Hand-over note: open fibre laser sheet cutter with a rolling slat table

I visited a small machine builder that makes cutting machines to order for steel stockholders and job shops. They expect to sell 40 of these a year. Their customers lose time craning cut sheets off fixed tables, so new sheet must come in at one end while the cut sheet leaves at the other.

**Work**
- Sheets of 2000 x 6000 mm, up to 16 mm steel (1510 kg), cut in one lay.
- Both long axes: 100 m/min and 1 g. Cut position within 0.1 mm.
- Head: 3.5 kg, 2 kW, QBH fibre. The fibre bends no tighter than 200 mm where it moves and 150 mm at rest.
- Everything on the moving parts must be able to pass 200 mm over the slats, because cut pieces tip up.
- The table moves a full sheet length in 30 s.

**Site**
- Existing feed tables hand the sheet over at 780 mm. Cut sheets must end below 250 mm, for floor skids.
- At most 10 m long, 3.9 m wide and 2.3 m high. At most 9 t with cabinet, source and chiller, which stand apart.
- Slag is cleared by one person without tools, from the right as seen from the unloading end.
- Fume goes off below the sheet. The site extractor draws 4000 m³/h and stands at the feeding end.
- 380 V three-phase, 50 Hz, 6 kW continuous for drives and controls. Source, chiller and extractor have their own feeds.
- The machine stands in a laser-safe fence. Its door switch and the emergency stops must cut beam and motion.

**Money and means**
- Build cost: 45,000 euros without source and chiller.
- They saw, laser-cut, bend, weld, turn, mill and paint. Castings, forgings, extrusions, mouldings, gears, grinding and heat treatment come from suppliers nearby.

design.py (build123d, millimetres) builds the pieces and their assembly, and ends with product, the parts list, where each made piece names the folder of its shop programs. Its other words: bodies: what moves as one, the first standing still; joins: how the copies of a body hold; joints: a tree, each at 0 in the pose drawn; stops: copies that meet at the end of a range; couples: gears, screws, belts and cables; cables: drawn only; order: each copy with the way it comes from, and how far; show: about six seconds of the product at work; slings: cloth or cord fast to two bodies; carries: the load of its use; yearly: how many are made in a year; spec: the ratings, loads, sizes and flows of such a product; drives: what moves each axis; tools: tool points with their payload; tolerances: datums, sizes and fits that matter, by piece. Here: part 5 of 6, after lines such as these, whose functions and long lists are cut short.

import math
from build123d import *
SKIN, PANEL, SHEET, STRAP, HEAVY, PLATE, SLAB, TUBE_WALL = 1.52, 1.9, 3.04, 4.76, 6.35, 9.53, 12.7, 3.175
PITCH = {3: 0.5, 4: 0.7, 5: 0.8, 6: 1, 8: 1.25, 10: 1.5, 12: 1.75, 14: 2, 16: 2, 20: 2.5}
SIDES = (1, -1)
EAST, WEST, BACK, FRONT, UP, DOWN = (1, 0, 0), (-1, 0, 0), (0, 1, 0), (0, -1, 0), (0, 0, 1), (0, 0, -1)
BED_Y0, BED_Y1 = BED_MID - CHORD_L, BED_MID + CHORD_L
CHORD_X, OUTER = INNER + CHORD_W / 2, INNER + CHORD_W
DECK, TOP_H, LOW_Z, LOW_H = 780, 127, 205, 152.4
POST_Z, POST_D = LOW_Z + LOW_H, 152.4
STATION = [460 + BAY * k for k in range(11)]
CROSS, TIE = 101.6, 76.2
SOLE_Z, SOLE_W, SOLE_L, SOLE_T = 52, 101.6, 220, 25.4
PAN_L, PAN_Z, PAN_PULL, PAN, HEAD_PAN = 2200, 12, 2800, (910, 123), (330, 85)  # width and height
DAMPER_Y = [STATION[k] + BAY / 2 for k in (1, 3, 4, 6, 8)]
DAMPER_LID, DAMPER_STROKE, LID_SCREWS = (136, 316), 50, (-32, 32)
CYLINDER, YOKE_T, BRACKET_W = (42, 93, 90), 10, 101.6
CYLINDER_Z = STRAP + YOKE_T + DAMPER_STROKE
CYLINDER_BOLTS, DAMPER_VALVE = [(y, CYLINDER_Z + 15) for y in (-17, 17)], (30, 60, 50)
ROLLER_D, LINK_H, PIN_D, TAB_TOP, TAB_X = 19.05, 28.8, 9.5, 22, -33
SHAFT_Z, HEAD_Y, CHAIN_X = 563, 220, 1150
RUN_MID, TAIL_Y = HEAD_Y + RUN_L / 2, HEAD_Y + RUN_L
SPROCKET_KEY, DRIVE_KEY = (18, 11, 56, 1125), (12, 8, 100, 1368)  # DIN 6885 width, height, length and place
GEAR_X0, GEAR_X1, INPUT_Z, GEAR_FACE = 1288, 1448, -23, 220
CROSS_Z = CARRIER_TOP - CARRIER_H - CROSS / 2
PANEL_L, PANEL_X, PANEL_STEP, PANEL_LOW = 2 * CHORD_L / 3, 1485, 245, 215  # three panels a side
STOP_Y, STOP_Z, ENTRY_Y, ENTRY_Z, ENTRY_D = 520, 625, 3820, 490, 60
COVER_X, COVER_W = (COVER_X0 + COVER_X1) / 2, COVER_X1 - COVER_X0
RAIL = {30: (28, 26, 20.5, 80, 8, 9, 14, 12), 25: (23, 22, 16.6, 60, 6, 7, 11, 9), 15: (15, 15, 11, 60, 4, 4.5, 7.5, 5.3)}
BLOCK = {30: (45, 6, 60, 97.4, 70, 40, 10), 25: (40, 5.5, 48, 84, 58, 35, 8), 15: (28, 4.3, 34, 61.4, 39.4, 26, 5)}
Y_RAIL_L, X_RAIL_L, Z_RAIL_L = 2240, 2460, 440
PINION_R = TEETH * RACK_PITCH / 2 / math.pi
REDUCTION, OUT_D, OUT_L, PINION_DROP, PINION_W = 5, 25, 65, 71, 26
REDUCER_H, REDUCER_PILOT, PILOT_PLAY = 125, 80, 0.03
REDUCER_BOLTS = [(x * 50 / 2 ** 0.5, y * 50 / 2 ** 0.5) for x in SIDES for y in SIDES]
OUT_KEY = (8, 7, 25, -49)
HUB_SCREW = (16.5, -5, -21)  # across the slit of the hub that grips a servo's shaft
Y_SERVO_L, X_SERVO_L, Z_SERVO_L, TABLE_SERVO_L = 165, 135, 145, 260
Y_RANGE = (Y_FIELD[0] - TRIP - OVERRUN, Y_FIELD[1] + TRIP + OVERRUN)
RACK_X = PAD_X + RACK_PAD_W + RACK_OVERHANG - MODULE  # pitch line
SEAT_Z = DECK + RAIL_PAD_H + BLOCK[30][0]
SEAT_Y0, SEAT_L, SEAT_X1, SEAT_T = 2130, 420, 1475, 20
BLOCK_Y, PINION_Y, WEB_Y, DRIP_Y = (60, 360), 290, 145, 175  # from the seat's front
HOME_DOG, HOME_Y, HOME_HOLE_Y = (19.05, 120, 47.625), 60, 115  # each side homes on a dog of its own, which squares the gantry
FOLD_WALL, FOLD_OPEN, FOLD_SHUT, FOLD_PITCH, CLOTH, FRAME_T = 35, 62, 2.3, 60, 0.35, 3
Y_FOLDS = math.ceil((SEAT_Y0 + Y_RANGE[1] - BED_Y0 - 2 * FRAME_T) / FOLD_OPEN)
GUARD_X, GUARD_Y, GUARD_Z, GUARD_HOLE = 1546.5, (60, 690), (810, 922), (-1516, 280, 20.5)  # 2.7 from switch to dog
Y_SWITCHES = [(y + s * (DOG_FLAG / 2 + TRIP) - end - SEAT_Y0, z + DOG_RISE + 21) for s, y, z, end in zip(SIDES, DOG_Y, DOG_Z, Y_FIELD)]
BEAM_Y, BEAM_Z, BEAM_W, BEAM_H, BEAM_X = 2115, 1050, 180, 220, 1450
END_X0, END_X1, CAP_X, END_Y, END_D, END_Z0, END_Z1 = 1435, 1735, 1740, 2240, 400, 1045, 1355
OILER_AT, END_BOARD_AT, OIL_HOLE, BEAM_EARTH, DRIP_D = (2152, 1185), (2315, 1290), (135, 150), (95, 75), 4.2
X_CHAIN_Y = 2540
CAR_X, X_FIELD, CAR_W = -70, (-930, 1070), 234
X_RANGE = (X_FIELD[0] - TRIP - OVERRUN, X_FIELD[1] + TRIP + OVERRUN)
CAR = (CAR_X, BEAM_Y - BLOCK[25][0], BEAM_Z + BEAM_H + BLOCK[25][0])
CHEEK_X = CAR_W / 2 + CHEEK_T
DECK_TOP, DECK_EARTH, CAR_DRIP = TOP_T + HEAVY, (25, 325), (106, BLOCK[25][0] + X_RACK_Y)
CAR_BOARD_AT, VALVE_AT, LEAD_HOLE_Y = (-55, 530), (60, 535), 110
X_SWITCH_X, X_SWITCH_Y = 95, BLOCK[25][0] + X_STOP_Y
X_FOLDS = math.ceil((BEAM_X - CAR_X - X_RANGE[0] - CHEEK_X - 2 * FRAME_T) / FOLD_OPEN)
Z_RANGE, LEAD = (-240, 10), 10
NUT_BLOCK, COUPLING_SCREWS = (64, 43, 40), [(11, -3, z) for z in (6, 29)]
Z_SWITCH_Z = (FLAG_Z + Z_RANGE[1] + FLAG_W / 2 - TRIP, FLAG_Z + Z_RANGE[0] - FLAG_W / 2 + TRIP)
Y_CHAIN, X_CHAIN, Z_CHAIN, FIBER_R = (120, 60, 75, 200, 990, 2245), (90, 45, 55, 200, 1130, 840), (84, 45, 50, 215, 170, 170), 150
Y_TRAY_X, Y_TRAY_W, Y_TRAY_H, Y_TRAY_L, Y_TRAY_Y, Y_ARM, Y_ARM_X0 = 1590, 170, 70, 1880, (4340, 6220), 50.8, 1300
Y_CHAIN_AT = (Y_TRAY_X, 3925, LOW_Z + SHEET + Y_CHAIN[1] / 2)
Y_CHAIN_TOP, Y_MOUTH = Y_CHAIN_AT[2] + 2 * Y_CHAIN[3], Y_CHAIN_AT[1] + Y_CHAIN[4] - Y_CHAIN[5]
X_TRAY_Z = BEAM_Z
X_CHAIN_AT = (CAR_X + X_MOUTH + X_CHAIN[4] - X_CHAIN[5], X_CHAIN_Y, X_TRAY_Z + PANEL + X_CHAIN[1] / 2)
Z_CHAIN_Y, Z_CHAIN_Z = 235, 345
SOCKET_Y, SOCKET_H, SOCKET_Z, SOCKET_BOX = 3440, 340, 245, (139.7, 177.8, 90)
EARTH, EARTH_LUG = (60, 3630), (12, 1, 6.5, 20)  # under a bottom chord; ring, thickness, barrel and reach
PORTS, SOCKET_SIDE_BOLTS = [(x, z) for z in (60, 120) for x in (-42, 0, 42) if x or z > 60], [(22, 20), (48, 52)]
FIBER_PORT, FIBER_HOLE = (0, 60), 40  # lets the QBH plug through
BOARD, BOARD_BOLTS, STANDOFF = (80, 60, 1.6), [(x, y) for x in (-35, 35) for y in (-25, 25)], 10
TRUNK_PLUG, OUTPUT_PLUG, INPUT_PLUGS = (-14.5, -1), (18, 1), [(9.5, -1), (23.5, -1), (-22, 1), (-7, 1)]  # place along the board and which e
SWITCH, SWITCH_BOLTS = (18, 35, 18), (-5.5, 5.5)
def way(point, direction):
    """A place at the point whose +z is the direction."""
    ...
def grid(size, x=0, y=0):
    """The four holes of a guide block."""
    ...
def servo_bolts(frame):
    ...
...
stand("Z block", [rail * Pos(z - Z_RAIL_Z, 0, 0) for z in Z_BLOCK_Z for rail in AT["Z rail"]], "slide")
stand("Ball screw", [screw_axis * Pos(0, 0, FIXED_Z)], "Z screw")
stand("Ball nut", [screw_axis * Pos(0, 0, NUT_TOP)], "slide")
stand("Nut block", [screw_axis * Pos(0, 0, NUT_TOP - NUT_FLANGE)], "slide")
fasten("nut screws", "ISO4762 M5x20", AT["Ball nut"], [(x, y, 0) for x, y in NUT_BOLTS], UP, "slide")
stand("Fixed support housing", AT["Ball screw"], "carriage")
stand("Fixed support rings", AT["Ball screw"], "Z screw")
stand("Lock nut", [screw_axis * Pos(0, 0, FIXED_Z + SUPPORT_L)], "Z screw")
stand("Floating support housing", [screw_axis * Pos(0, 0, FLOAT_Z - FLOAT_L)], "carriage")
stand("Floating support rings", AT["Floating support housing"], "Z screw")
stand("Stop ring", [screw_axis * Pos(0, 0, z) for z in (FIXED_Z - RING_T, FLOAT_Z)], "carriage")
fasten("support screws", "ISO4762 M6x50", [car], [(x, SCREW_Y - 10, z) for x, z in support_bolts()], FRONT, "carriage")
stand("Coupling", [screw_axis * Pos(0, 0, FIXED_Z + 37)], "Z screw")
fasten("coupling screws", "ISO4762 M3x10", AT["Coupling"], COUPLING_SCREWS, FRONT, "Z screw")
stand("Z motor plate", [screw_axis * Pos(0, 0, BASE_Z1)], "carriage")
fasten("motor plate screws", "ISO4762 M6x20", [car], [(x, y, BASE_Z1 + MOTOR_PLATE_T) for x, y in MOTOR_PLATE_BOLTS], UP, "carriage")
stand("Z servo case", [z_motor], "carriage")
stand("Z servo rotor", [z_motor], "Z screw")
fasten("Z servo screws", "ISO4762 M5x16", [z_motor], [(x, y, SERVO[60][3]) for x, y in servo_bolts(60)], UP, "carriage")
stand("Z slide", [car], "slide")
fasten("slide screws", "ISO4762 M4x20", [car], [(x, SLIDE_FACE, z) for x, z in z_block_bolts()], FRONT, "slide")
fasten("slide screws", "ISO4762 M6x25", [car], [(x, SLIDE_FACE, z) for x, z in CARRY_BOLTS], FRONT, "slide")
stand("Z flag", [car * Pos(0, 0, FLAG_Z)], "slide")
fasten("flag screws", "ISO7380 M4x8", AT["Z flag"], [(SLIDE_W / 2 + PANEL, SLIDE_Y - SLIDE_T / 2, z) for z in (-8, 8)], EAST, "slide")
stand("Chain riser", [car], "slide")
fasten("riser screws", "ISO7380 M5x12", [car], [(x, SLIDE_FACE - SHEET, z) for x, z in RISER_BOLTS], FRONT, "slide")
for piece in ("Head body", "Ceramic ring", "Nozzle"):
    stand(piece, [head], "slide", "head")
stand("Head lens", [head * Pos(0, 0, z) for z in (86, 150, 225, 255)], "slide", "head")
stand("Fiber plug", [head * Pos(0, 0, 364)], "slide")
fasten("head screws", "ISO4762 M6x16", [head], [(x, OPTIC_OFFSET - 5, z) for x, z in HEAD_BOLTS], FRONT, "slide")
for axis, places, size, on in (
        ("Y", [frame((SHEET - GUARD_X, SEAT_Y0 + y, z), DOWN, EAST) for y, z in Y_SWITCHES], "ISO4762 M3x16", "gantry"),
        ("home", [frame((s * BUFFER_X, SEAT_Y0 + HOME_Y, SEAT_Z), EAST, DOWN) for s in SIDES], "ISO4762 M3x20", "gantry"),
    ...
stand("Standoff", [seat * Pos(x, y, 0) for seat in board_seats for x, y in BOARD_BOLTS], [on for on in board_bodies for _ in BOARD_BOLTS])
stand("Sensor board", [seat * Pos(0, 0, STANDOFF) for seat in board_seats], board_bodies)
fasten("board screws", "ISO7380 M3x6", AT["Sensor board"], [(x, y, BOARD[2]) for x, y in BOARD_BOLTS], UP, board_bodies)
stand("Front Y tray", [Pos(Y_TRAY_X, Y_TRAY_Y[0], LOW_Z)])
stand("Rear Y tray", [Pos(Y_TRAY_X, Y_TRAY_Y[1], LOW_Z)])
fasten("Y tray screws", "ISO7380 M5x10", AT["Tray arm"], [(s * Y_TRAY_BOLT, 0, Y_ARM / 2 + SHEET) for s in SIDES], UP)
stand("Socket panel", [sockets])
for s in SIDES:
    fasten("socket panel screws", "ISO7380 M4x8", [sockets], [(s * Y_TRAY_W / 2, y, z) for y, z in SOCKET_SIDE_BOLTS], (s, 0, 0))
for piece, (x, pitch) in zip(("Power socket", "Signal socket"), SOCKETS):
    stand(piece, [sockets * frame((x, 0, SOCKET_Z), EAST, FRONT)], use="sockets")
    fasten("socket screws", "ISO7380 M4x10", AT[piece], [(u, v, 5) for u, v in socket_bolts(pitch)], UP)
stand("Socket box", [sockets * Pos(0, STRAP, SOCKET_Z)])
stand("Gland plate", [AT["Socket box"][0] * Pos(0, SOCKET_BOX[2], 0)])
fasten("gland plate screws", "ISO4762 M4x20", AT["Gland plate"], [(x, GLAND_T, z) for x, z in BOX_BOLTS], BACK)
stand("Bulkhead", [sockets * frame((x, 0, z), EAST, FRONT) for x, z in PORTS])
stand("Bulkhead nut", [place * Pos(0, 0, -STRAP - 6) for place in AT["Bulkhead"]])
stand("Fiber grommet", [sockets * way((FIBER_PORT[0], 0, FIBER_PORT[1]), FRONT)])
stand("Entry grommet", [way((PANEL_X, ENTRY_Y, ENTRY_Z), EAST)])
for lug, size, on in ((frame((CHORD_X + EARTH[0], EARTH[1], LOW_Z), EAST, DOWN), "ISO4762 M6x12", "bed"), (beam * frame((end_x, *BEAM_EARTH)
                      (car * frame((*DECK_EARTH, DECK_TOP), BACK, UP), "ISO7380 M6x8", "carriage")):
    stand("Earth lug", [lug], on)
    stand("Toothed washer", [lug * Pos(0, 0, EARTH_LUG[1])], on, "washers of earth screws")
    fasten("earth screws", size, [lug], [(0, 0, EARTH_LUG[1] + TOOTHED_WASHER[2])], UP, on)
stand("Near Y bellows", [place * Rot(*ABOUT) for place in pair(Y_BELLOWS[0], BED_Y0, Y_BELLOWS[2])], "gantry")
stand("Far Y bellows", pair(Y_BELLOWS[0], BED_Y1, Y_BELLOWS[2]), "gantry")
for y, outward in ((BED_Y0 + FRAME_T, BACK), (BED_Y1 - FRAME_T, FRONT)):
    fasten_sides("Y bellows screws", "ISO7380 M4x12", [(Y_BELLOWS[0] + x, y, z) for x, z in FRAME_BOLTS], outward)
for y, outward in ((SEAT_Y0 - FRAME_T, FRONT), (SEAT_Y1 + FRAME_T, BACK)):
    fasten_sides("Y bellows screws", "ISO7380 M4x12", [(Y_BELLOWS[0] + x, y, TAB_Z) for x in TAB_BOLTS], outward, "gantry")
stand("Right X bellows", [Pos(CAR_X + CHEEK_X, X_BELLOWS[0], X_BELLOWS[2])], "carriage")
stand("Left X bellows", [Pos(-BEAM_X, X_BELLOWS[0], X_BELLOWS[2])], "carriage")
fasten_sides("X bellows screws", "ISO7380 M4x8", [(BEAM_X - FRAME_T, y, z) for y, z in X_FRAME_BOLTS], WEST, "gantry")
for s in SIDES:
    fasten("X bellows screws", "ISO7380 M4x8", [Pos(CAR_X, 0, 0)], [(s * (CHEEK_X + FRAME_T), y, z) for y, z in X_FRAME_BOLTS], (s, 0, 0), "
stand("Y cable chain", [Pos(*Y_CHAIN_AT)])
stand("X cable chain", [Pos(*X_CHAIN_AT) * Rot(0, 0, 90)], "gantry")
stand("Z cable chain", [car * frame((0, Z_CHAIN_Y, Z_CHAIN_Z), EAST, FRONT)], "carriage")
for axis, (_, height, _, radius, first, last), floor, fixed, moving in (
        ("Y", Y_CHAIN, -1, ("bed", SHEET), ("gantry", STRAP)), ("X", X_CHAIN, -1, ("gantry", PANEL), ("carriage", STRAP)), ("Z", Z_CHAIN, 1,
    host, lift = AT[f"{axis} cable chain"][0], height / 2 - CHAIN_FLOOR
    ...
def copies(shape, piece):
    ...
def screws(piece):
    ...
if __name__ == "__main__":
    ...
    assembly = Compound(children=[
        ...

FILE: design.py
        *copies(make_x_bellows(BEAM_X - CAR_X - CHEEK_X, pack_first=False), "Right X bellows"),  # Right X bellows
        *copies(make_x_bellows(BEAM_X + CAR_X - CHEEK_X, pack_first=True), "Left X bellows"),  # Left X bellows
        *copies(make_cable_chain(Y_CHAIN), "Y cable chain"),  # Y cable chain
        *copies(make_cable_chain(X_CHAIN), "X cable chain"),  # X cable chain
        *copies(make_cable_chain(Z_CHAIN, floor_inside=True), "Z cable chain"),  # Z cable chain
        *copies(make_nylon_nut(), "Nylon nut"),  # Nylon nut
        *screws("Countersunk screw M5x12"),  # Countersunk screw M5x12
        *screws("Countersunk screw M5x16"),  # Countersunk screw M5x16
        *screws("Hexagon bolt M14x45"),  # Hexagon bolt M14x45
        *screws("Hexagon bolt M16x150"),  # Hexagon bolt M16x150
        *screws("Hexagon bolt M20x100"),  # Hexagon bolt M20x100
        *screws("Set screw M6x5"),  # Set screw M6x5
        *screws("Set screw M10x8"),  # Set screw M10x8
        *screws("Set screw M10x16"),  # Set screw M10x16
        *screws("Cap screw M3x10"),  # Cap screw M3x10
        *screws("Cap screw M3x16"),  # Cap screw M3x16
        *screws("Cap screw M3x20"),  # Cap screw M3x20
        *screws("Cap screw M4x16"),  # Cap screw M4x16
        *screws("Cap screw M4x20"),  # Cap screw M4x20
        *screws("Cap screw M5x16"),  # Cap screw M5x16
        *screws("Cap screw M5x20"),  # Cap screw M5x20
        *screws("Cap screw M5x50"),  # Cap screw M5x50
        *screws("Cap screw M6x10"),  # Cap screw M6x10
        *screws("Cap screw M6x12"),  # Cap screw M6x12
        *screws("Cap screw M6x16"),  # Cap screw M6x16
        *screws("Cap screw M6x20"),  # Cap screw M6x20
        *screws("Cap screw M6x25"),  # Cap screw M6x25
        *screws("Cap screw M6x30"),  # Cap screw M6x30
        *screws("Cap screw M6x50"),  # Cap screw M6x50
        *screws("Cap screw M8x20"),  # Cap screw M8x20
        *screws("Cap screw M8x25"),  # Cap screw M8x25
        *screws("Cap screw M8x30"),  # Cap screw M8x30
        *screws("Cap screw M10x20"),  # Cap screw M10x20
        *screws("Cap screw M10x30"),  # Cap screw M10x30
        *screws("Cap screw M12x35"),  # Cap screw M12x35
        *screws("Cap screw M14x45"),  # Cap screw M14x45
        *screws("Button screw M3x6"),  # Button screw M3x6
        *screws("Button screw M4x8"),  # Button screw M4x8
        *screws("Button screw M4x10"),  # Button screw M4x10
        *screws("Button screw M4x12"),  # Button screw M4x12
        *screws("Button screw M5x8"),  # Button screw M5x8
        *screws("Button screw M5x10"),  # Button screw M5x10
        *screws("Button screw M5x12"),  # Button screw M5x12
        *screws("Button screw M5x16"),  # Button screw M5x16
        *screws("Button screw M6x8"),  # Button screw M6x8
        *screws("Button screw M6x12"),  # Button screw M6x12
        *screws("Button screw M6x16"),  # Button screw M6x16
        *screws("Tapping screw 4.2x9.5"),  # Tapping screw 4.2x9.5
    ])


# ================================================================ Pieces

STEEL, ALU = "mild steel S235", "aluminium 6061-T6"
WHITE, BLUE, DARK, BLACK = "#ecebe8 paint", "#3f55a8 paint", "#2a2a2d paint", "black plastic"
BED_PIECES = ["Front right chord", "Rear right chord", "Front left chord", "Rear left chord", "Top chord", "Post", "Cross member", "Bottom tie", "Partition", "End apron",
              "Head plate", "Tail plate", "Tension lug", "Guide carrier", "Chain rail", "Return track", "Roller ledge", "Leg gusset", "Sole plate", "Front cap", "Top cap", "Bottom cap", "Duct outlet", "Duct spigot",
              "Cover post", "Buffer post", "Home dog", "Dog pad", "Ramp lug", "Damper bracket", "Tray arm", "Rail pad", "Rack pad"]
HOPPER_PIECES, PAN_PIECES = ["Hopper ridge", "Hopper end"], ["Slag pan", "Head pan", "Pan rib", "Pan handle"]
SEAT_WALLS = ["Seat front", "Seat web", "Seat back", "Seat inner wall", "Seat outer wall"]
SEAT_PIECES = SEAT_WALLS + ["Right seat base", "Left seat base", "Right seat top", "Left seat top"]
RAMP_PIECES = ["Ramp leg", "Ramp rail", "Ramp post", "Ramp stretcher", "Ramp side", "Ramp wedge", "Ramp slope", "Ramp bar", "Ramp link"]
MADE = [
    (STEEL, DARK, BED_PIECES + ["Foot", "Shaft tube", "Limit dog", "Switch guard", "Seat cover", "Chain arm", "Riser cover", "Tray bracket", "Right X tray", "Left X tray", "Front Y tray", "Rear Y tray",
                                "Socket panel", "Socket box", "Chain shelf", "Chain mast", "Chain riser", "Chain flange"]),
    (STEEL, "zinc steel", ["Drive plate", "X stop", "Z flag", "Nut bar", "Damper lid"]),
    (STEEL, "black steel", ["Slat"]),  # hot-rolled, with its scale
    (STEEL, WHITE, RAMP_PIECES + HOPPER_PIECES + PAN_PIECES + ["Side panel", "Front right panel", "Entry panel", "Front left panel", "Rear left panel", "Corner shell", "Corner outer wall", "Corner inner wall",
                                  "Right end cover", "Left end cover", "Right hood side", "Left hood side", "Hood lid", "Lid strip"]),
    (STEEL, BLUE, ["Corner side door", "Corner front door", "Tail shell", "Tail wall", "End saddle", "End cap", "Hood front", "Hood cap"]),
    ("structural steel S355", DARK, ["Drive stub", "Stub shaft"]),
    ("stainless steel 304", "stainless steel", ["Infeed roller", "Roller journal", "Outfeed roller", "Outfeed journal", "Data plate"]),
    (ALU, DARK, SEAT_PIECES),
    (ALU, "aluminium", ["Beam end plate", "Carriage top", "Carriage deck", "Z base", "Right cheek", "Left cheek", "Z motor plate", "Nut block", "Z slide", "Edge strip"]),
    ("aluminium 6063-T6", "aluminium", ["Beam"]),
    ("FR4", "green plastic", ["Sensor board"])]


def folder(piece):
    return piece.lower().replace(" ", "_")


def thread(d, points, direction, depth, male=False, pitch=None):
    return [{"male": male, "d": d, "pitch": pitch or PITCH[d], "from": list(p), "to": list(Vector(p) + Vector(direction) * depth)} for p in points]


def bought(name, material, finish, grams, *threads):
    return {"bought": name, "material": material, "finish": finish, "grams": grams, **({"threads": sum(threads, [])} if threads else {})}


def motor_threads(place):
    return thread(8, [tuple((place * Pos(x, y, 0)).position) for x, y in servo_bolts(130)], -place.z_axis.direction, 18)


def chain_threads():
    return [t for place in link_places()[::2] for t in thread(6, [tuple((place * Pos(TAB_X, 0, TAB_TOP)).position)], -place.z_axis.direction, 7)]


PIECES = {piece: {"folder": folder(piece), "material": material, "finish": finish} for material, finish, names in MADE for piece in names}
PIECES.update({piece: {"bought": f"{kind} {'M' * (kind != 'TAPPING')}{d}x{length}"} for piece, (kind, d, length) in SCREWS.items()})
PIECES.update({f"Nut M{d}": {"bought": f"ISO4032 M{d}"} for d in HEXAGON})
PIECES.update({f"Washer M{d}": {"bought": f"ISO7089 M{d}"} for d in WASHER})
for axis, size, length, per_metre, grams in (("Y", 30, Y_RAIL_L, 4470, 880), ("X", 25, X_RAIL_L, 3210, 510), ("Z", 15, Z_RAIL_L, 1450, 180)):
    PIECES[f"{axis} rail"] = bought(f"profile rail {size}, {length} long", "steel", "steel", round(per_metre * length / 1000))
    PIECES[f"{axis} block"] = bought(f"profile rail carriage {size}, standard, sealed and preloaded", "steel", "steel", grams,
                                     thread(RAIL[size][4], [(x, y, BLOCK[size][0]) for x, y in grid(size)], DOWN, BLOCK[size][6]))
for axis, rating, case, rotor in (("Y", "1.3 kW 8.3 N m, 130 flange", 5300, 1800), ("X", "850 W 5.4 N m, 130 flange", 4200, 1300),
                                  ("Z", "400 W 1.27 N m with 24 V brake, 60 flange", 1300, 400), ("Table", "2 kW 9.5 N m with 24 V brake, 130 flange", 9500, 3200)):
    PIECES[f"{axis} servo case"] = bought(f"AC servo motor 400 V {rating}, 23-bit encoder", "aluminium", "black paint", case)
    PIECES[f"{axis} servo rotor"] = bought(f"AC servo motor 400 V {rating}, 23-bit encoder", "steel", "steel", rotor)
for piece, key in (("Sprocket key", SPROCKET_KEY), ("Drive key", DRIVE_KEY), ("Pinion key", OUT_KEY)):
    PIECES[piece] = bought(f"parallel key DIN6885 A {key[0]} x {key[1]} x {key[2]}, steel C45", "steel", "steel", round(key[0] * key[1] * key[2] * 0.0073))

# A fold weighs 10.5 of cloth and 18.5 of PVC stiffener on Y, twice that on X; the end frames are aluminium
for piece, count, grams in (("Near Y", Y_FOLDS, 3300), ("Far Y", Y_FOLDS, 3300), ("Right X", X_FOLDS, 2800), ("Left X", X_FOLDS, 2800)):
    lengths = f"{count * FOLD_SHUT + 2 * FRAME_T:.0f} shut and {count * FOLD_OPEN + 2 * FRAME_T} open"
    PIECES[f"{piece} bellows"] = bought(f"flame-resistant fabric bellows with guiding PVC stiffeners and end frames, {count} folds, {lengths}, {piece}", "fabric", "#1c1c1e fabric", grams)
for axis, (width, height, _, radius, first, last) in (("Y", Y_CHAIN), ("X", X_CHAIN), ("Z", Z_CHAIN)):
    PIECES[f"{axis} cable chain"] = bought(f"enclosed cable drag chain {width} x {height}, R{radius}, with end brackets", "PA6-GF30", BLACK, round((first + last + math.pi * radius) * width / 50))
REDUCER, GEARBOX, HEAD = "planetary reducer 115, 5:1, 3 arcmin", "hollow-shaft bevel gearbox 80:1, 900 N m, bore 40", "fiber laser cutting head 2 kW, QBH, motor focus 24 V, capacitive height sensor"
UCF, UCP, BALL_SCREW = "sealed self-aligning four-bolt flange bearing, bore 50 (UCF210)", "sealed self-aligning pedestal bearing, bore 20 (UCP204)", "ball screw and nut 16 x 10, thread 330 long, 10.8 kN"
STOP_BUTTON, AIR_CYLINDER = "latching mushroom emergency stop switch, 22 hole, 2 NC 24 V", "guided air cylinder 25 x 50 with 24 V solenoid valve"
HUB_THREAD = thread(5, [(HUB_SCREW[0], 0.75, HUB_SCREW[2])], BACK, 16)
PIECES["Sole plate"]["threads"] = thread(20, [(0, 0, 0)], UP, SOLE_T)
PIECES.update({
    "Y rack": bought("helical rack module 2, 24 x 24, hardened and ground: six lengths of 1000 and one of 500", "steel", "steel", 26600),
    "X rack": bought("helical rack module 2, 24 x 24, hardened and ground: two lengths of 1000 and one of 500", "steel", "steel", 10200),
    "Pinion": bought("helical pinion module 2, 30 teeth, bore 25, hardened and ground", "steel", "steel", 700),
    "Reducer case": bought(REDUCER, "steel", "aluminium", 4600, motor_threads(Pos(0, 0, REDUCER_H)), thread(10, [(x, y, 0) for x, y in REDUCER_BOLTS], UP, 16)),
    "Reducer output": bought(REDUCER, "steel", "steel", 1400, thread(8, [(0, 0, -OUT_L)], UP, 19)),
    "Reducer sun": bought(REDUCER, "steel", "steel", 500, HUB_THREAD),
    "Gearbox case": bought(GEARBOX, "cast iron", "#4a5a78 paint", 31000, motor_threads(way((0, GEAR_FACE, INPUT_Z), BACK))),
    "Gearbox output": bought(GEARBOX, "steel", "steel", 7000),
    "Gearbox input": bought(GEARBOX, "steel", "steel", 1000, HUB_THREAD),
    "Sprocket": bought("sprocket for C2100 chain, 24 teeth double cut, bore 60 with keyway", "steel", "blackened steel", 8200, thread(10, [(50, 0, -35)], WEST, 18)),
    "Conveyor chain": bought("double-pitch roller chain C2100 with tapped tabs and side rollers, 202 links", "steel", "blackened steel", 83600, chain_threads()),
    "Flange bearing housing": bought(UCF, "cast iron", "#3d5c48 paint", 2100),
    "Flange bearing ring": bought(UCF, "steel", "steel", 351, thread(10, [(31.25, 0, 46)], WEST, 6.25)),
    "Pillow block housing": bought(UCP, "cast iron", "#2a2a2d paint", 588),
    "Pillow block ring": bought(UCP, "steel", "steel", 72, thread(6, [(14.1, 0, 14)], WEST, 4.1)),
    "Ball screw": bought(BALL_SCREW, "steel", "steel", 520, thread(12, [(0, 0, 24)], UP, 12, True, 1)),
    "Ball nut": bought(BALL_SCREW, "steel", "steel", 241),
    "Fixed support housing": bought("ball screw support BK12, paired angular-contact bearings", "steel", "blackened steel", 370),
    "Fixed support rings": bought("ball screw support BK12, paired angular-contact bearings", "steel", "steel", 40),
    "Floating support housing": bought("ball screw support BF12, deep-groove bearing", "steel", "blackened steel", 280),
    "Floating support rings": bought("ball screw support BF12, deep-groove bearing", "steel", "steel", 20),
    "Lock nut": bought("bearing lock nut M12 x 1", "steel", "blackened steel", 14, thread(12, [(0, 0, 0)], UP, 9, False, 1)),
    "Coupling": bought("backlash-free jaw coupling 30 x 35 with clamp hubs, bores 10 and 14, 7.5 N m", "aluminium", "aluminium", 50, thread(3, [(x, 0.5, z) for x, _, z in COUPLING_SCREWS], BACK, 9)),
    "Stop ring": bought("self-adhesive polyurethane buffer ring 28 x 19 x 10", "rubber", "black rubber", 4),
    "Buffer": bought("rubber buffer mount 25 x 20 M6, stud 18 mm", "rubber", "black rubber", 22, thread(6, [(0, 0, 0)], DOWN, 18, True)),
    "Dowel": {"bought": "ISO2338 8x30"},
    "Nylon nut": {"bought": "ISO7040 M5"},
    "Cable gland": bought("cable gland M20 x 1.5 with a seal for two cables of 4", "plastic", BLACK, 9, thread(20, [(0, 0, 0)], DOWN, 10, True, 1.5)),
    "Entry grommet": bought("rubber grommet for a 60 hole, bore 50", "rubber", "black rubber", 9),
    "Fiber grommet": bought("split rubber grommet for a 40 hole, bore 9", "rubber", "black rubber", 14),
    "Standoff": bought("brass board spacer M3 x 10, stud and tapped hole", "brass", "brass", 2.2, thread(3, [(0, 0, 0)], DOWN, 6, True), thread(3, [(0, 0, STANDOFF)], DOWN, 6)),
    "Head body": bought(HEAD, "aluminium", "#c9ccd1 paint", 3200),
    "Head lens": bought(HEAD, "glass", "clear", 8),
    "Ceramic ring": bought(HEAD, "ceramic", "white plastic", 15),
    "Nozzle": bought(HEAD, "copper", "copper", 25),
    "Fiber plug": bought("QBH bayonet plug of the laser's delivery fiber", "stainless steel", "stainless steel", 230),
    "Proximity switch": bought("inductive proximity switch 18 x 18, 24 V, PNP NC, 5 mm", "plastic", "#e07020 plastic", 20),
    "Valve block": bought("cutting gas valve block: two solenoid valves and a proportional valve, 24 V 20 W, 25 bar", "aluminium", "aluminium", 900),
    "Oiler": bought("timed central oiler 1 l, 24 V 18 W", "plastic", "#d9d2b0 plastic", 2200),
    "Damper cylinder": bought(AIR_CYLINDER, "aluminium", "aluminium", 1000),
    "Damper yoke": bought(AIR_CYLINDER, "steel", "steel", 550, thread(5, [(0, y, STRAP) for y in LID_SCREWS], UP, YOKE_T)),
    "Pan wheel": bought("steel wheel 80 x 25 with a sealed ball bearing on an M10 stud, 1.5 kN", "steel", "zinc steel", 950, thread(10, [(0, 0, 0)], DOWN, 16, True)),
    "Power socket": bought("heavy-duty connector socket size 16B, keyed, 40 contacts 16 A 500 V and PE", "aluminium", "#8d9094 paint", 260),
    "Signal socket": bought("heavy-duty modular connector socket size 24B, keyed, 100 contacts 4 A 50 V and a coaxial contact", "aluminium", "#8d9094 paint", 340),
    "Gland plate": bought("cable entry plate IP66 with 20 gripping seals", "plastic", "#8d9094 plastic", 300),
    "Earth lug": bought("crimp ring terminal M6 for 6 mm2", "copper", "copper", 3),
    "Toothed washer": bought("toothed lock washer DIN6797 A 6.4", "steel", "zinc steel", 0.3),
    "Bulkhead": bought("bulkhead push-in fitting M20", "brass", "chrome", 70, thread(20, [(0, 0, 0)], DOWN, 18, True, 1.5)),
    "Bulkhead nut": bought("panel nut M20 x 1.5", "brass", "chrome", 9, thread(20, [(0, 0, 0)], UP, 6, False, 1.5)),
    "Stop button body": bought(STOP_BUTTON, "plastic", "#e8c020 plastic", 18, thread(22, [(0, 0, 0)], DOWN, 13, True, 1.5)),
    "Stop button contacts": bought(STOP_BUTTON, "plastic", BLACK, 20),
    "Stop button head": bought(STOP_BUTTON, "plastic", "#c0281e plastic", 10),
    "Stop button nut": bought("panel nut M22 x 1.5", "plastic", BLACK, 2, thread(22, [(0, 0, 0)], UP, 6, False, 1.5))})


# ================================================================ Joins

def one(piece, k=0):
    return COPIES[piece][k]


def near(copy, piece):
    """The copy of a piece that stands nearest."""
    return min(COPIES[piece], key=lambda other: (PLACE[other].position - PLACE[copy].position).length)


def seams(piece, *others):
    return [[copy, near(copy, other), "weld"] for copy in COPIES[piece] for other in others]


def butts(piece):
    return [[a, b, "weld"] for a, b in zip(COPIES[piece][::2], COPIES[piece][1::2])]


def across(copies, piece):
    """Welds both ends of each cross piece to the nearest copy on that side."""
    return [[copy, min((c for c in COPIES[piece] if PLACE[c].position.X * s > 0), key=lambda c: abs(PLACE[c].position.Y - PLACE[copy].position.Y)), "weld"] for copy in copies for s in SIDES]


# MAG fillets on the bed, shafts and ramp; TIG on the seats, rollers and covers
# Screws on the gantry, the carriage and the slats, and all set screws, go in with medium threadlocker
JOINS = (butts("Bottom chord") + butts("Top chord") + butts("Return track") + seams("Post", "Bottom chord", "Top chord") + seams("Head plate", "Bottom chord", "Top chord", "Return track") + seams("Tail plate", "Bottom chord", "Top chord", "Return track")
         + across(COPIES["Bottom tie"], "Bottom chord") + across(COPIES["Cross member"][:1], "Head plate") + across(COPIES["Cross member"][1:-2] + COPIES["Cross member"][-1:], "Post")
         + across(COPIES["Cross member"][-2:-1], "Tail plate")
         + [[carrier, member, "weld"] for carrier in COPIES["Guide carrier"] for member in COPIES["Cross member"][:-1]] + seams("Chain rail", "Guide carrier")
         + [[post, near(post, "Return track"), "weld"] for post in COPIES["Post"] if PLACE[post].position.Y < TAIL_Y]
         + across(COPIES["Partition"], "Guide carrier") + seams("Partition", "Cross member")
         + [join for piece in ("Rail pad", "Rack pad", "Roller ledge", "Buffer post", "Home dog", "Dog pad", "Damper bracket", "Front cap", "Top cap") for join in seams(piece, "Top chord")]
         + [join for piece in ("Bottom cap", "Duct outlet", "Leg gusset", "Tray arm", "Ramp lug", "Hopper end") for join in seams(piece, "Bottom chord")]
         + seams("End apron", "Cross member") + seams("Tension lug", "Tail plate") + seams("Leg gusset", "Sole plate") + seams("Duct spigot", "Duct outlet") + seams("Hopper ridge", "Bottom tie")
         + [[end, one("Hopper ridge", k // 2 + n), "weld"] for k, end in enumerate(COPIES["Hopper end"]) for n in (0, 1)]
         + [[post, near(post, "Front cap" if PLACE[post].position.Z > SHAFT_Z else "Bottom cap"), "weld"] for post in COPIES["Cover post"]]
         + seams("Pan rib", "pans") + seams("Pan handle", "pans") + seams("Socket box", "Socket panel")
         + seams("Drive stub", "Shaft tube") + seams("Stub shaft", "Shaft tube") + seams("journals", "rollers")
         + seams("Corner shell", "Corner outer wall", "Corner inner wall") + seams("Tail shell", "Tail wall") + seams("Hood cap", "Hood front")
         + [join for wall in SEAT_WALLS for join in seams(wall, "Seat base")] + seams("Seat top", "Seat front", "Seat web", "Seat outer wall")
         + [[leg, one("Ramp rail", k % 2), "weld"] for k, leg in enumerate(COPIES["Ramp leg"])]
         + [[tube, one("Ramp rail", k), "weld"] for piece, rails in (("Ramp post", (0, 2)), ("Ramp stretcher", (0, 1)), ("Ramp side", (0,)), ("Ramp slope", (1, 2)), ("Ramp bar", (1, 2))) for tube in COPIES[piece] for k in rails]
         + seams("Ramp wedge", "Ramp side", "Ramp slope") + seams("Ramp link", "Ramp post"))
JOINS += [[dowel, host, "press"] for dowel in COPIES["Dowel"] for host in (near(dowel, "Seat top"), one("Beam"))]
JOINS += [[one("Data plate"), one("panels", 5), "glue"], [one("Stop ring"), one("Fixed support housing"), "glue"], [one("Stop ring", 1), one("Floating support housing"), "glue"]]
JOINS += [[hub, rotor, "clamp"] for hub, rotor in zip(COPIES["Reducer sun"] + COPIES["Gearbox input"], COPIES["servo rotors"] + COPIES["Table servo rotor"])]
JOINS += [[one("Coupling"), one(shaft), "clamp"] for shaft in ("Ball screw", "Z servo rotor")]

# ================================================================ Axes

TABLE_RATIO, MM_PER_DEGREE = 80, math.radians(PINION_R)


def joint(name, kind, on, moves, place, axis, span=None):
    return {"name": name, "type": kind, "on": on, "moves": moves, "at": list(place.position), "axis": list(axis), **({"range": list(span)} if span else {})}


def spindle(body, on, place, axis):
    return joint(body, "hinge", on, body, place, axis)

JOINTS = [joint("Y", "slide", "bed", "gantry", AT["Y block"][0], BACK, Y_RANGE), joint("X", "slide", "gantry", "carriage", AT["X block"][0], EAST, X_RANGE),
          joint("Z", "slide", "carriage", "slide", AT["Ball nut"][0], UP, Z_RANGE), spindle("Z screw", "carriage", AT["Ball screw"][0], UP),
          joint("conveyor", "hinge", "bed", "head shaft", ends[0], EAST), spindle("tail shaft", "bed", ends[2], EAST), spindle("table rotor", "bed", table_motor, BACK)]
JOINTS += [spindle(body, on, face, UP) for bodies in (pinion_bodies, rotor_bodies) for body, on, face in zip(bodies, drive_bodies, faces)]
JOINTS += [spindle(body, "bed", place, EAST) for body, place in zip(ROLLERS, AT["Infeed roller"] + AT["Outfeed roller"])]
JOINTS += [joint(body, "slide", "bed", body, place, UP, (0, DAMPER_STROKE)) for body, place in zip(DAMPERS, AT["Damper yoke"])]
JOINTS += [{**joint(body, "slide", "bed", body, PLACE[tray], EAST, (0, PAN_PULL)), "comes_out": True} for body, tray in zip(PANS, COPIES["pans"])]  # they roll on the floor, between two feet

COUPLES = [{"follows": "Z screw", "drive": "Z", "ratio": -360 / LEAD, "between": [one("Ball screw"), one("Ball nut")], "unit": True},
           {"follows": "table rotor", "drive": "conveyor", "ratio": TABLE_RATIO, "between": [one("Gearbox input"), one("Gearbox output")], "unit": True}]
COUPLES += [{"follows": "tail shaft", "drive": "conveyor", "between": [one("Sprocket", k + 2), one("Sprocket", k)], "belt": chain} for k, chain in enumerate(COPIES["Conveyor chain"])]
for k, (axis, turn, rack) in enumerate((("Y", 1, one("Y rack")), ("Y", -1, one("Y rack", 1)), ("X", -1, one("X rack")))):
    COUPLES += [{"follows": pinion_bodies[k], "drive": axis, "ratio": turn / MM_PER_DEGREE, "between": [one("Pinion", k), rack]},
                {"follows": rotor_bodies[k], "drive": pinion_bodies[k], "ratio": REDUCTION, "between": [one("Reducer sun", k), one("Reducer output", k)], "unit": True}]

STOPS = [{"joint": "Y", "at": end, "between": [one("Seat base"), one("Y buffers", k)]} for k, end in enumerate(Y_RANGE)]
STOPS += [{"joint": "X", "at": end, "between": [one(cheek), one("X buffers", k)]} for end, cheek, k in zip(X_RANGE, ("Left cheek", "Right cheek"), (1, 0))]
STOPS += [{"joint": "Z", "at": end, "between": [one("Ball nut"), one("Stop ring", k)]} for end, k in zip(Z_RANGE, (1, 0))]
STOPS += [{"joint": body, "at": 0, "between": [lid, near(lid, "Bottom chord")]} for body, lid in zip(DAMPERS, COPIES["Damper lid"])]
STOPS += [{"joint": body, "at": DAMPER_STROKE, "between": [one("Damper yoke", k), one("Damper cylinder", k)]} for k, body in enumerate(DAMPERS)]

# Y: two servos of 8.3 N m, X: one of 5.4 N m, each through 5:1 at 94%; Z: 1.27 N m on a lead of 10 at 90%; dampers: bore 25 and rod 12 at 6 bar
# Conveyor: 9.5 N m through 80:1 at 94%; its driver limits the peak to what the gearbox bears, and stops at a rise of 200 N m while running: 1.6 kN on a caught slat, which bears 3.9
# Both Y servos drive the gantry and are rated together; "by" names the right one alone
MOTORS = [{"joint": "Y", "by": [one("servo cases"), one("servo rotors")], "rated": 2450, "peak": 6900, "speed": 1667},
          {"joint": "X", "by": [one("servo cases", 2), one("servo rotors", 2)], "rated": 795, "peak": 2100, "speed": 1667},
          {"joint": "Z", "by": [one("Z servo case"), one("Z servo rotor")], "rated": 715, "peak": 2100, "speed": 500, "brake": True},
          {"joint": "conveyor", "by": [one("Table servo case"), one("Table servo rotor")], "rated": 710, "peak": 900, "speed": 118, "brake": True}]
MOTORS += [{"joint": body, "by": [one("Damper cylinder", k), one("Damper yoke", k)], "rated": 160, "peak": 225, "speed": 200} for k, body in enumerate(DAMPERS)]

# ================================================================ Cables
#
# The cabinet, laser source, chiller and extractor stand apart; their lines end at the socket panel, and the fiber passes through it unbroken.
# The machine is open: it works inside a laser-safe fence, whose door switch lies in the stop buttons' loop.
# Every line is tied to the combs at both ends of each drag chain. The oiler drips on the racks; blocks, ball nut and bearings are greased by hand.
# Rails: 3 x 380 V 16 A from the cabinet's main switch and drive contactors to five servo drivers; 24 V 10 A from its supply, fused 3 A in the cabinet for each line that leaves it, and 2 A on each sensor board; PE in every motor cable.
# Load                      driver or input                          cable
# Bed, gantry, carriage     the cabinet's earth bar                  power socket's PE contact, 1 x 6 each, to a screw of its own on bare metal
# Y motors, 5.4 A, 14 peak  two 400 V 1.5 kW drivers, gantry mode    power socket, 4 x 1.5, Y chain (left: on along the X tray)
# X motor, 3.5 A, 8.5 peak  400 V 1 kW driver                        power socket, 4 x 1.5, Y and X chains
# Z motor, 1.4 A, 4.5 peak  400 V 0.5 kW driver and brake output     power socket, 4 x 0.75 + 2 x 0.5, Y and X chains
# Table motor, 6 A, 14 peak 400 V 2 kW driver and brake output       power socket, 4 x 1.5 + 2 x 0.5, behind the right panels
# Five encoders             their drivers' 5 V inputs                signal socket, 3 screened pairs each, beside the motor cables
# Y limit and home, oiler   gantry board: four inputs, one output    signal socket, 12 x 0.5, Y chain and X tray
# X and Z switches, valves  carriage board: four inputs, two outputs signal socket, 12 x 0.5, Y and X chains
# Focus drive               24 V and RS485                           signal socket, 5 x 0.5 screened, all three chains
# Height sensor             height controller's sensor input         signal socket, coaxial, all three chains
# Damper valves             five 24 V outputs, a zone's two on each  signal socket, 6 x 0.5, from valve to valve behind the panels
# Three stop buttons        both channels of the safety relay        signal socket, 4 x 0.75, in series; it drops the drive contactors, brakes, gas and laser interlock
# The power socket uses 24 of its 40 contacts, and its PE; the signal socket 69 of its 100 for cores, 6 for screens, and the coaxial one.
# Each Y motor homes on its own side's switch and its encoder's zero; X and Z home on a limit switch. A limit switch makes its driver brake at peak torque.
# The Y and X drivers have dynamic brakes: when the contactors drop or the mains fail, their relays fall shut and short the motors through resistors.

POWER, SIGNAL, LEAD_WIRE, FIBER, WATER, GAS, OIL, PE = [f"{colour} rubber" for colour in ("#d86a1c", "#3f8a4a", "black", "#e0c020", "#3a78c8", "#d8d8d8", "#c8b060", "#a8c81e")]


def cable(d, finish, *legs, bend=None):
    """Runs from corner to corner of each leg, (body, corners); a corner's fourth number is its radius, else bend or 5 d."""
    corners = [(body, Vector(*p[:3]), p[3] if len(p) > 3 else bend or 5 * d) for body, points in legs for p in points]
    spans = [b[1] - a[1] for a, b in zip(corners, corners[1:])]
    needs = [0] + [r * math.tan(math.radians(u.get_angle(v)) / 2) for (_, _, r), u, v in zip(corners[1:], spans, spans[1:])] + [0]
    fits = [min(1, span.length / (a + b + 1e-9)) for span, a, b in zip(spans, needs, needs[1:])]
    through = [(corners[0][0], corners[0][1], spans[0])]
    for k, (body, corner, _) in enumerate(corners[1:-1]):
        reach = needs[k + 1] * min(fits[k:k + 2])
        through += [(body, corner - spans[k].normalized() * reach, spans[k]), (body, corner + spans[k + 1].normalized() * reach, spans[k + 1])]
    through.append((corners[-1][0], corners[-1][1], spans[-1]))
    kept = [p for p, q in zip(through, through[1:]) if (p[1] - q[1]).length > 2] + through[-1:]
    return {"d": d, "finish": finish, "through": [[body, [round(v, 2) for v in point], [round(v, 4) for v in toward.normalized()]] for body, point, toward in kept]}


def on_car(*points):
    return [(*(Vector(CAR) + Vector(*p[:3])), *p[3:]) for p in points]


def pin(socket, k):
    """The k-th cable's start behind the power (0) or the signal socket (1)."""
    x, z = cord_place(socket, k)
    return Y_TRAY_X + x, SOCKET_Y + 28, LOW_Z + SHEET + SOCKET_Z + z


def port(k):
    return Y_TRAY_X + PORTS[k][0], SOCKET_Y + 18, LOW_Z + SHEET + PORTS[k][1]


def y_chain(start, lane, layer):
    """From the socket panel through the Y chain, and up into the riser cover."""
    x, low, radius = Y_TRAY_X + lane, Y_CHAIN_AT[2] - layer, Y_CHAIN[3] + layer
    loop = Y_CHAIN_AT[1] + Y_CHAIN[4] + radius
    return [("bed", [start, (start[0], SOCKET_Y + 170, start[2]), (x, Y_CHAIN_AT[1] - 50, low), (x, loop, low, radius), (x, loop, low + 2 * radius, radius)]),
            ("gantry", [(x, Y_MOUTH - 145 + layer, low + 2 * radius, FIBER_R)])]


def x_tray(lane, y, z):
    return [("gantry", [(Y_TRAY_X + lane, y, z, FIBER_R)])]


def x_chain(start, y_lane, y_layer, lane, layer):
    """On through the X tray and the X chain; it comes out on the carriage, heading +x."""
    y, low, radius = X_CHAIN_Y + lane, X_CHAIN_AT[2] - layer, X_CHAIN[3] + layer
    loop = X_CHAIN_AT[0] - X_CHAIN[4] - radius
    first = y_chain(start, y_lane, y_layer) + x_tray(y_lane, y, low) if start else []
    return first + [("gantry", [(loop, y, low, radius), (loop, y, low + 2 * radius, radius)])]


def exit_at(lane, layer, x):
    return x, X_CHAIN_Y + lane - CAR[1], X_CHAIN_AT[2] + 2 * X_CHAIN[3] + layer - CAR[2]


def z_chain(lane, lead_in=((120, 303), (0, 303))):
    """Over the X motor and through the Z chain; it comes out on the slide, heading down."""
    top, front = Z_CHAIN_Z + Z_CHAIN[4] + Z_CHAIN[3], Z_CHAIN_Y - 2 * Z_CHAIN[3]
    return [("carriage", on_car(*[(lane, Z_CHAIN_Y + y, z) for y, z in lead_in], (lane, Z_CHAIN_Y, top, Z_CHAIN[3]), (lane, front, top, Z_CHAIN[3]))), ("slide", on_car((lane, front, Z_CHAIN_Z - 30)))]


def to_head(k, x):
    """Down beside the head and onto one of its ports."""
    px, py, pz = Vector(head_ports()[k]) + head.position - Vector(CAR)
    return [("slide", on_car((x, py, 200), (x, py, pz + 75), (px, py, pz + 25), (px, py, pz)))]


def plug(flange, frame_size, length, k, reach=0):
    """The mouth of a servo's power (0) or encoder plug (1), or a point before it."""
    return tuple((flange * Pos(0, 0.75 * frame_size + reach, servo_plugs(frame_size, length)[k][0])).position)


def to_bed(start, k):
    """In through the right panel; k is the place in its hole."""
    y, z = ENTRY_Y + 17 * math.cos(k * math.pi / 3), ENTRY_Z + 17 * math.sin(k * math.pi / 3)
    return [start, (start[0], SOCKET_Y + 170, start[2]), (Y_TRAY_X, y - 90, z), (Y_TRAY_X, y, z), (1380, y, z)]


def behind_panel(z, y0, y1, side=1):
    """Out to the gap between posts and panel at y0, along it, and in again at y1."""
    x, step = (OUTER + PANEL_X - PANEL) / 2, math.copysign(70, y1 - y0)
    return [(side * (x - 70), y0 - step, z), (side * x, y0, z), (side * x, y1, z), (side * (x - 70), y1 + step, z)]


def terminal(k, place, reach=0):
    """A plug at the edge of a sensor board, or a point before it."""
    return tuple((AT["Sensor board"][k] * Pos(place[0], place[1] * (BOARD[1] / 2 + reach), BOARD[2] + 4)).position)


def lead(axis, k, end, reach=0):
    return tuple((PLACE[one(f"{axis} switches", k)] * Pos(0, end * (SWITCH[1] / 2 + reach), SWITCH[2] / 2)).position)


def damper_valve(side, k, end, z):
    """A port in the front (-1) or the rear end of a damper's valve."""
    return side * (CHORD_X + (CYLINDER[0] + DAMPER_VALVE[0]) / 2), DAMPER_Y[k] + end * DAMPER_VALVE[1] / 2, z


CABLES = []
tray_z, under_cover = X_TRAY_Z + 13, END_Z0 - 30

for k, (d, finish) in enumerate(((11, POWER), (7, SIGNAL))):
    layer, tray_y, drop_x = 10 - 20 * k, X_CHAIN_Y + 66 - 12 * k, -1680 + 20 * k
    right, left, cross = [plug(case, 130, length, k) for case, length in zip(AT["Y servo case"] + AT["X servo case"], (Y_SERVO_L, Y_SERVO_L, X_SERVO_L))]
    CABLES += [
        cable(d, finish, *y_chain(pin(k, 0), -42, layer), *x_tray(-42, 2510, right[2]), ("gantry", [(1210, 2510, right[2]), (1210, *right[1:]), right])),
        cable(d, finish, *y_chain(pin(k, 1), -30, layer), *x_tray(-30, tray_y, tray_z), ("gantry", [(drop_x, tray_y, tray_z), (drop_x, left[1] - 20 * k, under_cover - 5), (drop_x, left[1] - 20 * k, left[2]), (-1560, *left[1:]), left])),
        cable(d, finish, *x_chain(pin(k, 2), -18, layer, -30, 8 - 16 * k), ("carriage", on_car(exit_at(-30, 8 - 16 * k, -70 + 20 * k), (-50, 375, cross[2] - CAR[2] - 10), (0, 340, cross[2] - CAR[2])) + [cross])),
        cable(8 - 2 * k, finish, *x_chain(pin(k, 3), -6, layer, -18, 8 - 16 * k),
              ("carriage", on_car(exit_at(-18, 8 - 16 * k, 95 + 12 * k), (95 + 12 * k, 330, 330 + 33 * k)) + [plug(z_motor, 60, Z_SERVO_L, k, 50 + 12 * k), plug(z_motor, 60, Z_SERVO_L, k)])),
        cable(d, finish, ("bed", to_bed(pin(k, 6 + 2 * k), 3 + k) + behind_panel(380 + 30 * k, ENTRY_Y - 150, 900) + [plug(table_motor, 130, TABLE_SERVO_L, k, 62 - 16 * k), plug(table_motor, 130, TABLE_SERVO_L, k)]))]

# Gantry board with the Y limit and home switches and the oiler; carriage board with the X and Z switches and the gas valves
CABLES.append(cable(8, LEAD_WIRE, *y_chain(pin(1, 4), 0, 0), *x_tray(0, X_CHAIN_Y + 76, tray_z),
                    ("gantry", [(-1700, X_CHAIN_Y + 76, tray_z), (-1700, 2470, under_cover), (-1600, 2330, under_cover), terminal(0, TRUNK_PLUG, 90), terminal(0, TRUNK_PLUG)])))
for k in range(2):
    hole = (GUARD_HOLE[0], SEAT_Y0 + GUARD_HOLE[1] + 2.5 - 5 * k)
    CABLES.append(cable(4, LEAD_WIRE, ("gantry", [lead("Y", k, 2 * k - 1), *[(SHEET + 9 - GUARD_X, hole[1], z) for _, z in Y_SWITCHES[k::-1]], (*hole, 906), (*hole, 1010), (-1540, 2300 - 15 * k, 1100), terminal(0, INPUT_PLUGS[k], 50), terminal(0, INPUT_PLUGS[k])])))
through_beam = (BEAM_Y + OIL_HOLE[0], BEAM_Z + OIL_HOLE[1])
for k, s in enumerate(SIDES):
    start, inlet = lead("home", k, -1), terminal(0, INPUT_PLUGS[k + 2], 22)
    out_of_seat = [start, (start[0], SEAT_Y0 + HOME_HOLE_Y, start[2], 13), (start[0], SEAT_Y0 + HOME_HOLE_Y, 945), (start[0], 2345, 945), (start[0], 2345, 1039), (s * 1515, 2345, 1039)]
    across_beam = [(x, through_beam[0] + 7, through_beam[1]) for x in (1515, -1550)] if s > 0 else []
    CABLES.append(cable(4, LEAD_WIRE, ("gantry", out_of_seat + across_beam + [(-1550, *inlet[1:]), inlet, terminal(0, INPUT_PLUGS[k + 2])])))
CABLES.append(cable(5, LEAD_WIRE, ("gantry", [terminal(0, OUTPUT_PLUG), terminal(0, OUTPUT_PLUG, 22), (-1530, 2250, 1342), (-1530, 2230, 1260), (-1530, OILER_AT[0] + 60, 1260)])))
CABLES.append(cable(8, LEAD_WIRE, *x_chain(pin(1, 5), -12, 0, 30, -8), ("carriage", on_car(exit_at(30, -8, 15), (15, 465, 50), (15, 355, 42)) + [terminal(1, TRUNK_PLUG, 145), terminal(1, TRUNK_PLUG)])))
for k, s in enumerate(SIDES):
    CABLES.append(cable(4, LEAD_WIRE, ("carriage", [lead("X", k, -s)] + on_car((4 * s, X_SWITCH_Y, -16), (4 * s, LEAD_HOLE_Y, 50), (-104 - 6 * k, LEAD_HOLE_Y, 50), (-104 - 6 * k, 574, 50))
                                       + [terminal(1, INPUT_PLUGS[k + 2], 14), terminal(1, INPUT_PLUGS[k + 2])])))
    CABLES.append(cable(4, LEAD_WIRE, ("carriage", [lead("Z", k, 1), lead("Z", k, 1, 15)] + on_car((113.5, -25 - 6 * k, Z_SWITCH_Z[k] + 70), (113.5, -25 - 6 * k, 245 + 6 * k), (113.5, 60, 245 + 6 * k), (113.5, 60, 60 + 6 * k), (113.5, 480, 60 + 6 * k))
                                       + [terminal(1, INPUT_PLUGS[k], 20), terminal(1, INPUT_PLUGS[k])])))
CABLES.append(cable(5, LEAD_WIRE, ("carriage", [terminal(1, OUTPUT_PLUG), terminal(1, OUTPUT_PLUG, 18)] + on_car((-5, 578, 85), (-5, VALVE_AT[1], 85), (VALVE_AT[0] - 33.5, VALVE_AT[1], 85)))))

# To the head: fiber, two water hoses, two cables, and oxygen and nitrogen by way of the valve block
fiber_top = head.position - Vector(CAR) + Vector(0, 0, 464)
fiber_in = (Y_TRAY_X + FIBER_PORT[0], SOCKET_Y - 2, LOW_Z + SHEET + FIBER_PORT[1])
CABLES.append(cable(9, FIBER, *x_chain(fiber_in, 6, 10, 30, 8), ("carriage", on_car(exit_at(30, 8, 26))), *z_chain(26, [(0, 325)]), ("slide", on_car((0, fiber_top.Y, fiber_top.Z + 45), tuple(fiber_top))), bend=FIBER_R))
sensor = head.position - Vector(CAR) + Vector(-54, 0, 58)
CABLES.append(cable(4, LEAD_WIRE, *x_chain(pin(1, 6), 12, 0, 12, 0), ("carriage", on_car(exit_at(12, 0, 91), (91, 447, 280))), *z_chain(6), ("slide", on_car((-80, sensor.Y, 200), (-80, sensor.Y, sensor.Z), tuple(sensor)))))
for k, (d, finish, start, y_lane, lane, layer, z_lane, head_port, x) in enumerate(((6, WATER, port(0), 18, 18, 8, 12, 0, 48), (6, WATER, port(1), 30, 6, 8, -12, 1, 48), (7, SIGNAL, pin(1, 7), 30, 6, -8, 0, 3, 48))):
    turn = exit_at(lane, layer, 55 + 12 * k)
    CABLES.append(cable(d, finish, *x_chain(start, y_lane, layer * 1.25, lane, layer), ("carriage", on_car(turn, (*turn[:2], 280))), *z_chain(z_lane), *to_head(head_port, x)))
valve_ports = [(VALVE_AT[0] + x, VALVE_AT[1] - 32, DECK_TOP + 20) for x in (-23, 0, 23)]
for k, (x, y, z) in enumerate(valve_ports[:2]):
    turn = exit_at(-6, 8 - 16 * k, 60 - 23 * (1 - k))
    CABLES.append(cable(8, GAS, *x_chain(port(3 + k), 42, 10 - 20 * k, -6, 8 - 16 * k), ("carriage", on_car(turn, (x, turn[1], z), (x, y, z)))))
x, y, z = valve_ports[2]
CABLES.append(cable(8, GAS, ("carriage", on_car((x, y, z), (x, 390, z), (x + 5, 390, 290), (-24, 390, 303))), *z_chain(-24), *to_head(2, 72)))

# Oil to the left Y rack, through the beam to the right one, and through the X chain to the X rack
oil = [(-end_x - 125, OILER_AT[0] + y, OILER_AT[1] + 40) for y in (-20, 0, 20)]
for s, feed in zip(SIDES, ([oil[0], (-1660, *oil[0][1:]), (-1660, *through_beam), (1500, *through_beam), (1500, 2340, 1100)], [oil[1], (-1620, *oil[1][1:]), (-1620, 2340, 1100)])):
    CABLES.append(cable(4, OIL, ("gantry", feed + [(s * 1500, 2335, 1039), (s * RACK_X, 2335, 1039), (s * RACK_X, 2335, 980)] + [(s * RACK_X, SEAT_Y0 + DRIP_Y, z) for z in (920, SEAT_Z - 15)])))
oil_y = X_CHAIN_Y + 83
CABLES.append(cable(4, OIL, ("gantry", [oil[2], (-1640, *oil[2][1:]), (-1715, 2300, under_cover), (-1715, 2470, under_cover), (-1715, oil_y, tray_z), (120, oil_y, tray_z), (220, oil_y, tray_z + 30), (220, X_CHAIN_Y + 18, tray_z + 30), (130, X_CHAIN_Y + 18, X_CHAIN_AT[2] + 8)]),
                    *x_chain(None, 0, 0, 18, -8), ("carriage", on_car(exit_at(18, -8, 105), (105, 453, 50), (*CAR_DRIP, 50), (*CAR_DRIP, -13)))))

# Protective earth: down between tray and panel to the bed, and through the chains to gantry and carriage
bed_lug, gantry_lug, car_lug = [tuple((lug * Pos(EARTH_LUG[3], 0, EARTH_LUG[2] / 2)).position) for lug in AT["Earth lug"]]
feed, gap_x = pin(0, 7), (PANEL_X + Y_TRAY_X - Y_TRAY_W / 2) / 2
CABLES += [cable(5, PE, ("bed", [feed, (feed[0], bed_lug[1], feed[2]), (Y_TRAY_X, bed_lug[1], 520), (gap_x, bed_lug[1], 520), (gap_x, *bed_lug[1:]), bed_lug])),
           cable(5, PE, *y_chain(pin(0, 4), 24, 0), ("gantry", [(Y_TRAY_X + 24, Y_MOUTH - 145, under_cover + 10), (Y_TRAY_X + 24, 2400, under_cover + 10), (Y_TRAY_X, 2290, gantry_lug[2]), (gantry_lug[0], 2290, gantry_lug[2]), gantry_lug])),
           cable(5, PE, *x_chain(pin(0, 5), 36, 0, 24, 0), ("carriage", on_car(exit_at(24, 0, DECK_EARTH[0])) + [(car_lug[0], car_lug[1] + 55, car_lug[2]), car_lug]))]

# Stop buttons; air and signals to the dampers, under the top chords and across behind the last cross member, where no slag falls
stops = [tuple((place * Pos(0, 0, -47)).position) for place in AT["Stop button body"]]
crossing_y, last_post = STATION[-1] + CROSS / 2 + 4, STATION[-1] + POST_D / 2 + 25

CABLES += [cable(6, LEAD_WIRE, ("bed", to_bed(pin(1, 9), 2) + behind_panel(560, ENTRY_Y - 150, 900) + [(1400, 740, STOP_Z), (1400, STOP_Y, STOP_Z), stops[0]])),
           cable(6, LEAD_WIRE, ("bed", to_bed(pin(1, 10), 1) + behind_panel(560, ENTRY_Y + 170, last_post) + [(COVER_X, BED_Y1 - 130, STOP_Z), stops[1]])),
           cable(6, LEAD_WIRE, ("bed", [stops[1], (COVER_X, BED_Y1 - 150, STOP_Z), (1200, crossing_y, CROSS_Z + 20), (-1200, crossing_y, CROSS_Z + 20), (-COVER_X, BED_Y1 - 150, STOP_Z), stops[2]]))]
for d, finish, start, k, z in ((6, WATER, port(2), 5, POST_Z + CYLINDER_Z + 52), (5, LEAD_WIRE, pin(1, 11), 0, POST_Z + CYLINDER_Z + 78)):
    last = len(DAMPER_Y) - 1
    CABLES.append(cable(d, finish, ("bed", to_bed(start, k) + behind_panel(z + 8, ENTRY_Y + 170, DAMPER_Y[last] - 190) + [damper_valve(1, last, -1, z + 8)])))
    CABLES += [cable(d, finish, ("bed", [damper_valve(s, n, 1, z), *behind_panel(z, DAMPER_Y[n] + 190, DAMPER_Y[n + 1] - 190, s), damper_valve(s, n + 1, -1, z)])) for s in SIDES for n in range(last)]
    right, left = [[damper_valve(s, last, 1, z), *behind_panel(z, DAMPER_Y[last] + 190, last_post, s), (s * 1300, last_post + 70, z), (s * 1150, crossing_y, z + 60)] for s in SIDES]
    CABLES.append(cable(d, finish, ("bed", right + left[::-1])))

# ================================================================ Order of assembly


def put(copies, *moves):
    """One step: the copies come in against the moves, which run from their place outward."""
    copies = COPIES[copies] if isinstance(copies, str) else copies
    if len(moves) > 1:
        return [{"put": list(copies), "path": [list(move) for move in moves]}]
    return [{"put": list(copies), "from": list(Vector(moves[0]).normalized()), "travel": Vector(moves[0]).length}]


def singly(piece, *moves):
    return [step for copy in COPIES[piece] for step in put([copy], *moves)]


def sided(copies, *moves):
    """The moves are the right side's."""
    copies = COPIES[copies] if isinstance(copies, str) else copies
    return [step for s in SIDES for step in put([c for c in copies if PLACE[c].position.X * s > 0], *[(s * x, y, z) for x, y, z in moves])]


def by_direction(copies):
    ways = {}
    for copy in COPIES[copies] if isinstance(copies, str) else copies:
        ways.setdefault(tuple(round(v, 4) + 0 for v in PLACE[copy].z_axis.direction), []).append(copy)
    return ways


def axially(copies, travel=None):
    """Screws, nuts and fittings go in along their own z."""
    return [step for toward, names in by_direction(copies).items() for step in put(names, tuple(Vector(toward) * (travel or max(SCREWS[n.rsplit("-", 1)[0]][2] for n in names) + 2)))]


def group(name, steps, *moves):
    return [{"group": name, "steps": steps}] + put([f"@{name}"], *moves)


def share(use, k, count):
    """The k-th of count equal shares of the copies."""
    size = len(COPIES[use]) // count
    return COPIES[use][k * size:(k + 1) * size]


def screwed(use, k=0, count=1):
    """Washers, then their screws."""
    return axially(share(f"washers of {use}", k, count), 20) + axially(share(use, k, count))


def threaded(copies):
    return [{"put": list(copies), "in_place": "threaded"}]


def up(travel):
    return (0, 0, travel)


def out(travel):
    return (travel, 0, 0)


def back(travel):
    return (0, travel, 0)


HIGH, LOW, AHEAD = up(1200), up(-400), back(-8000)
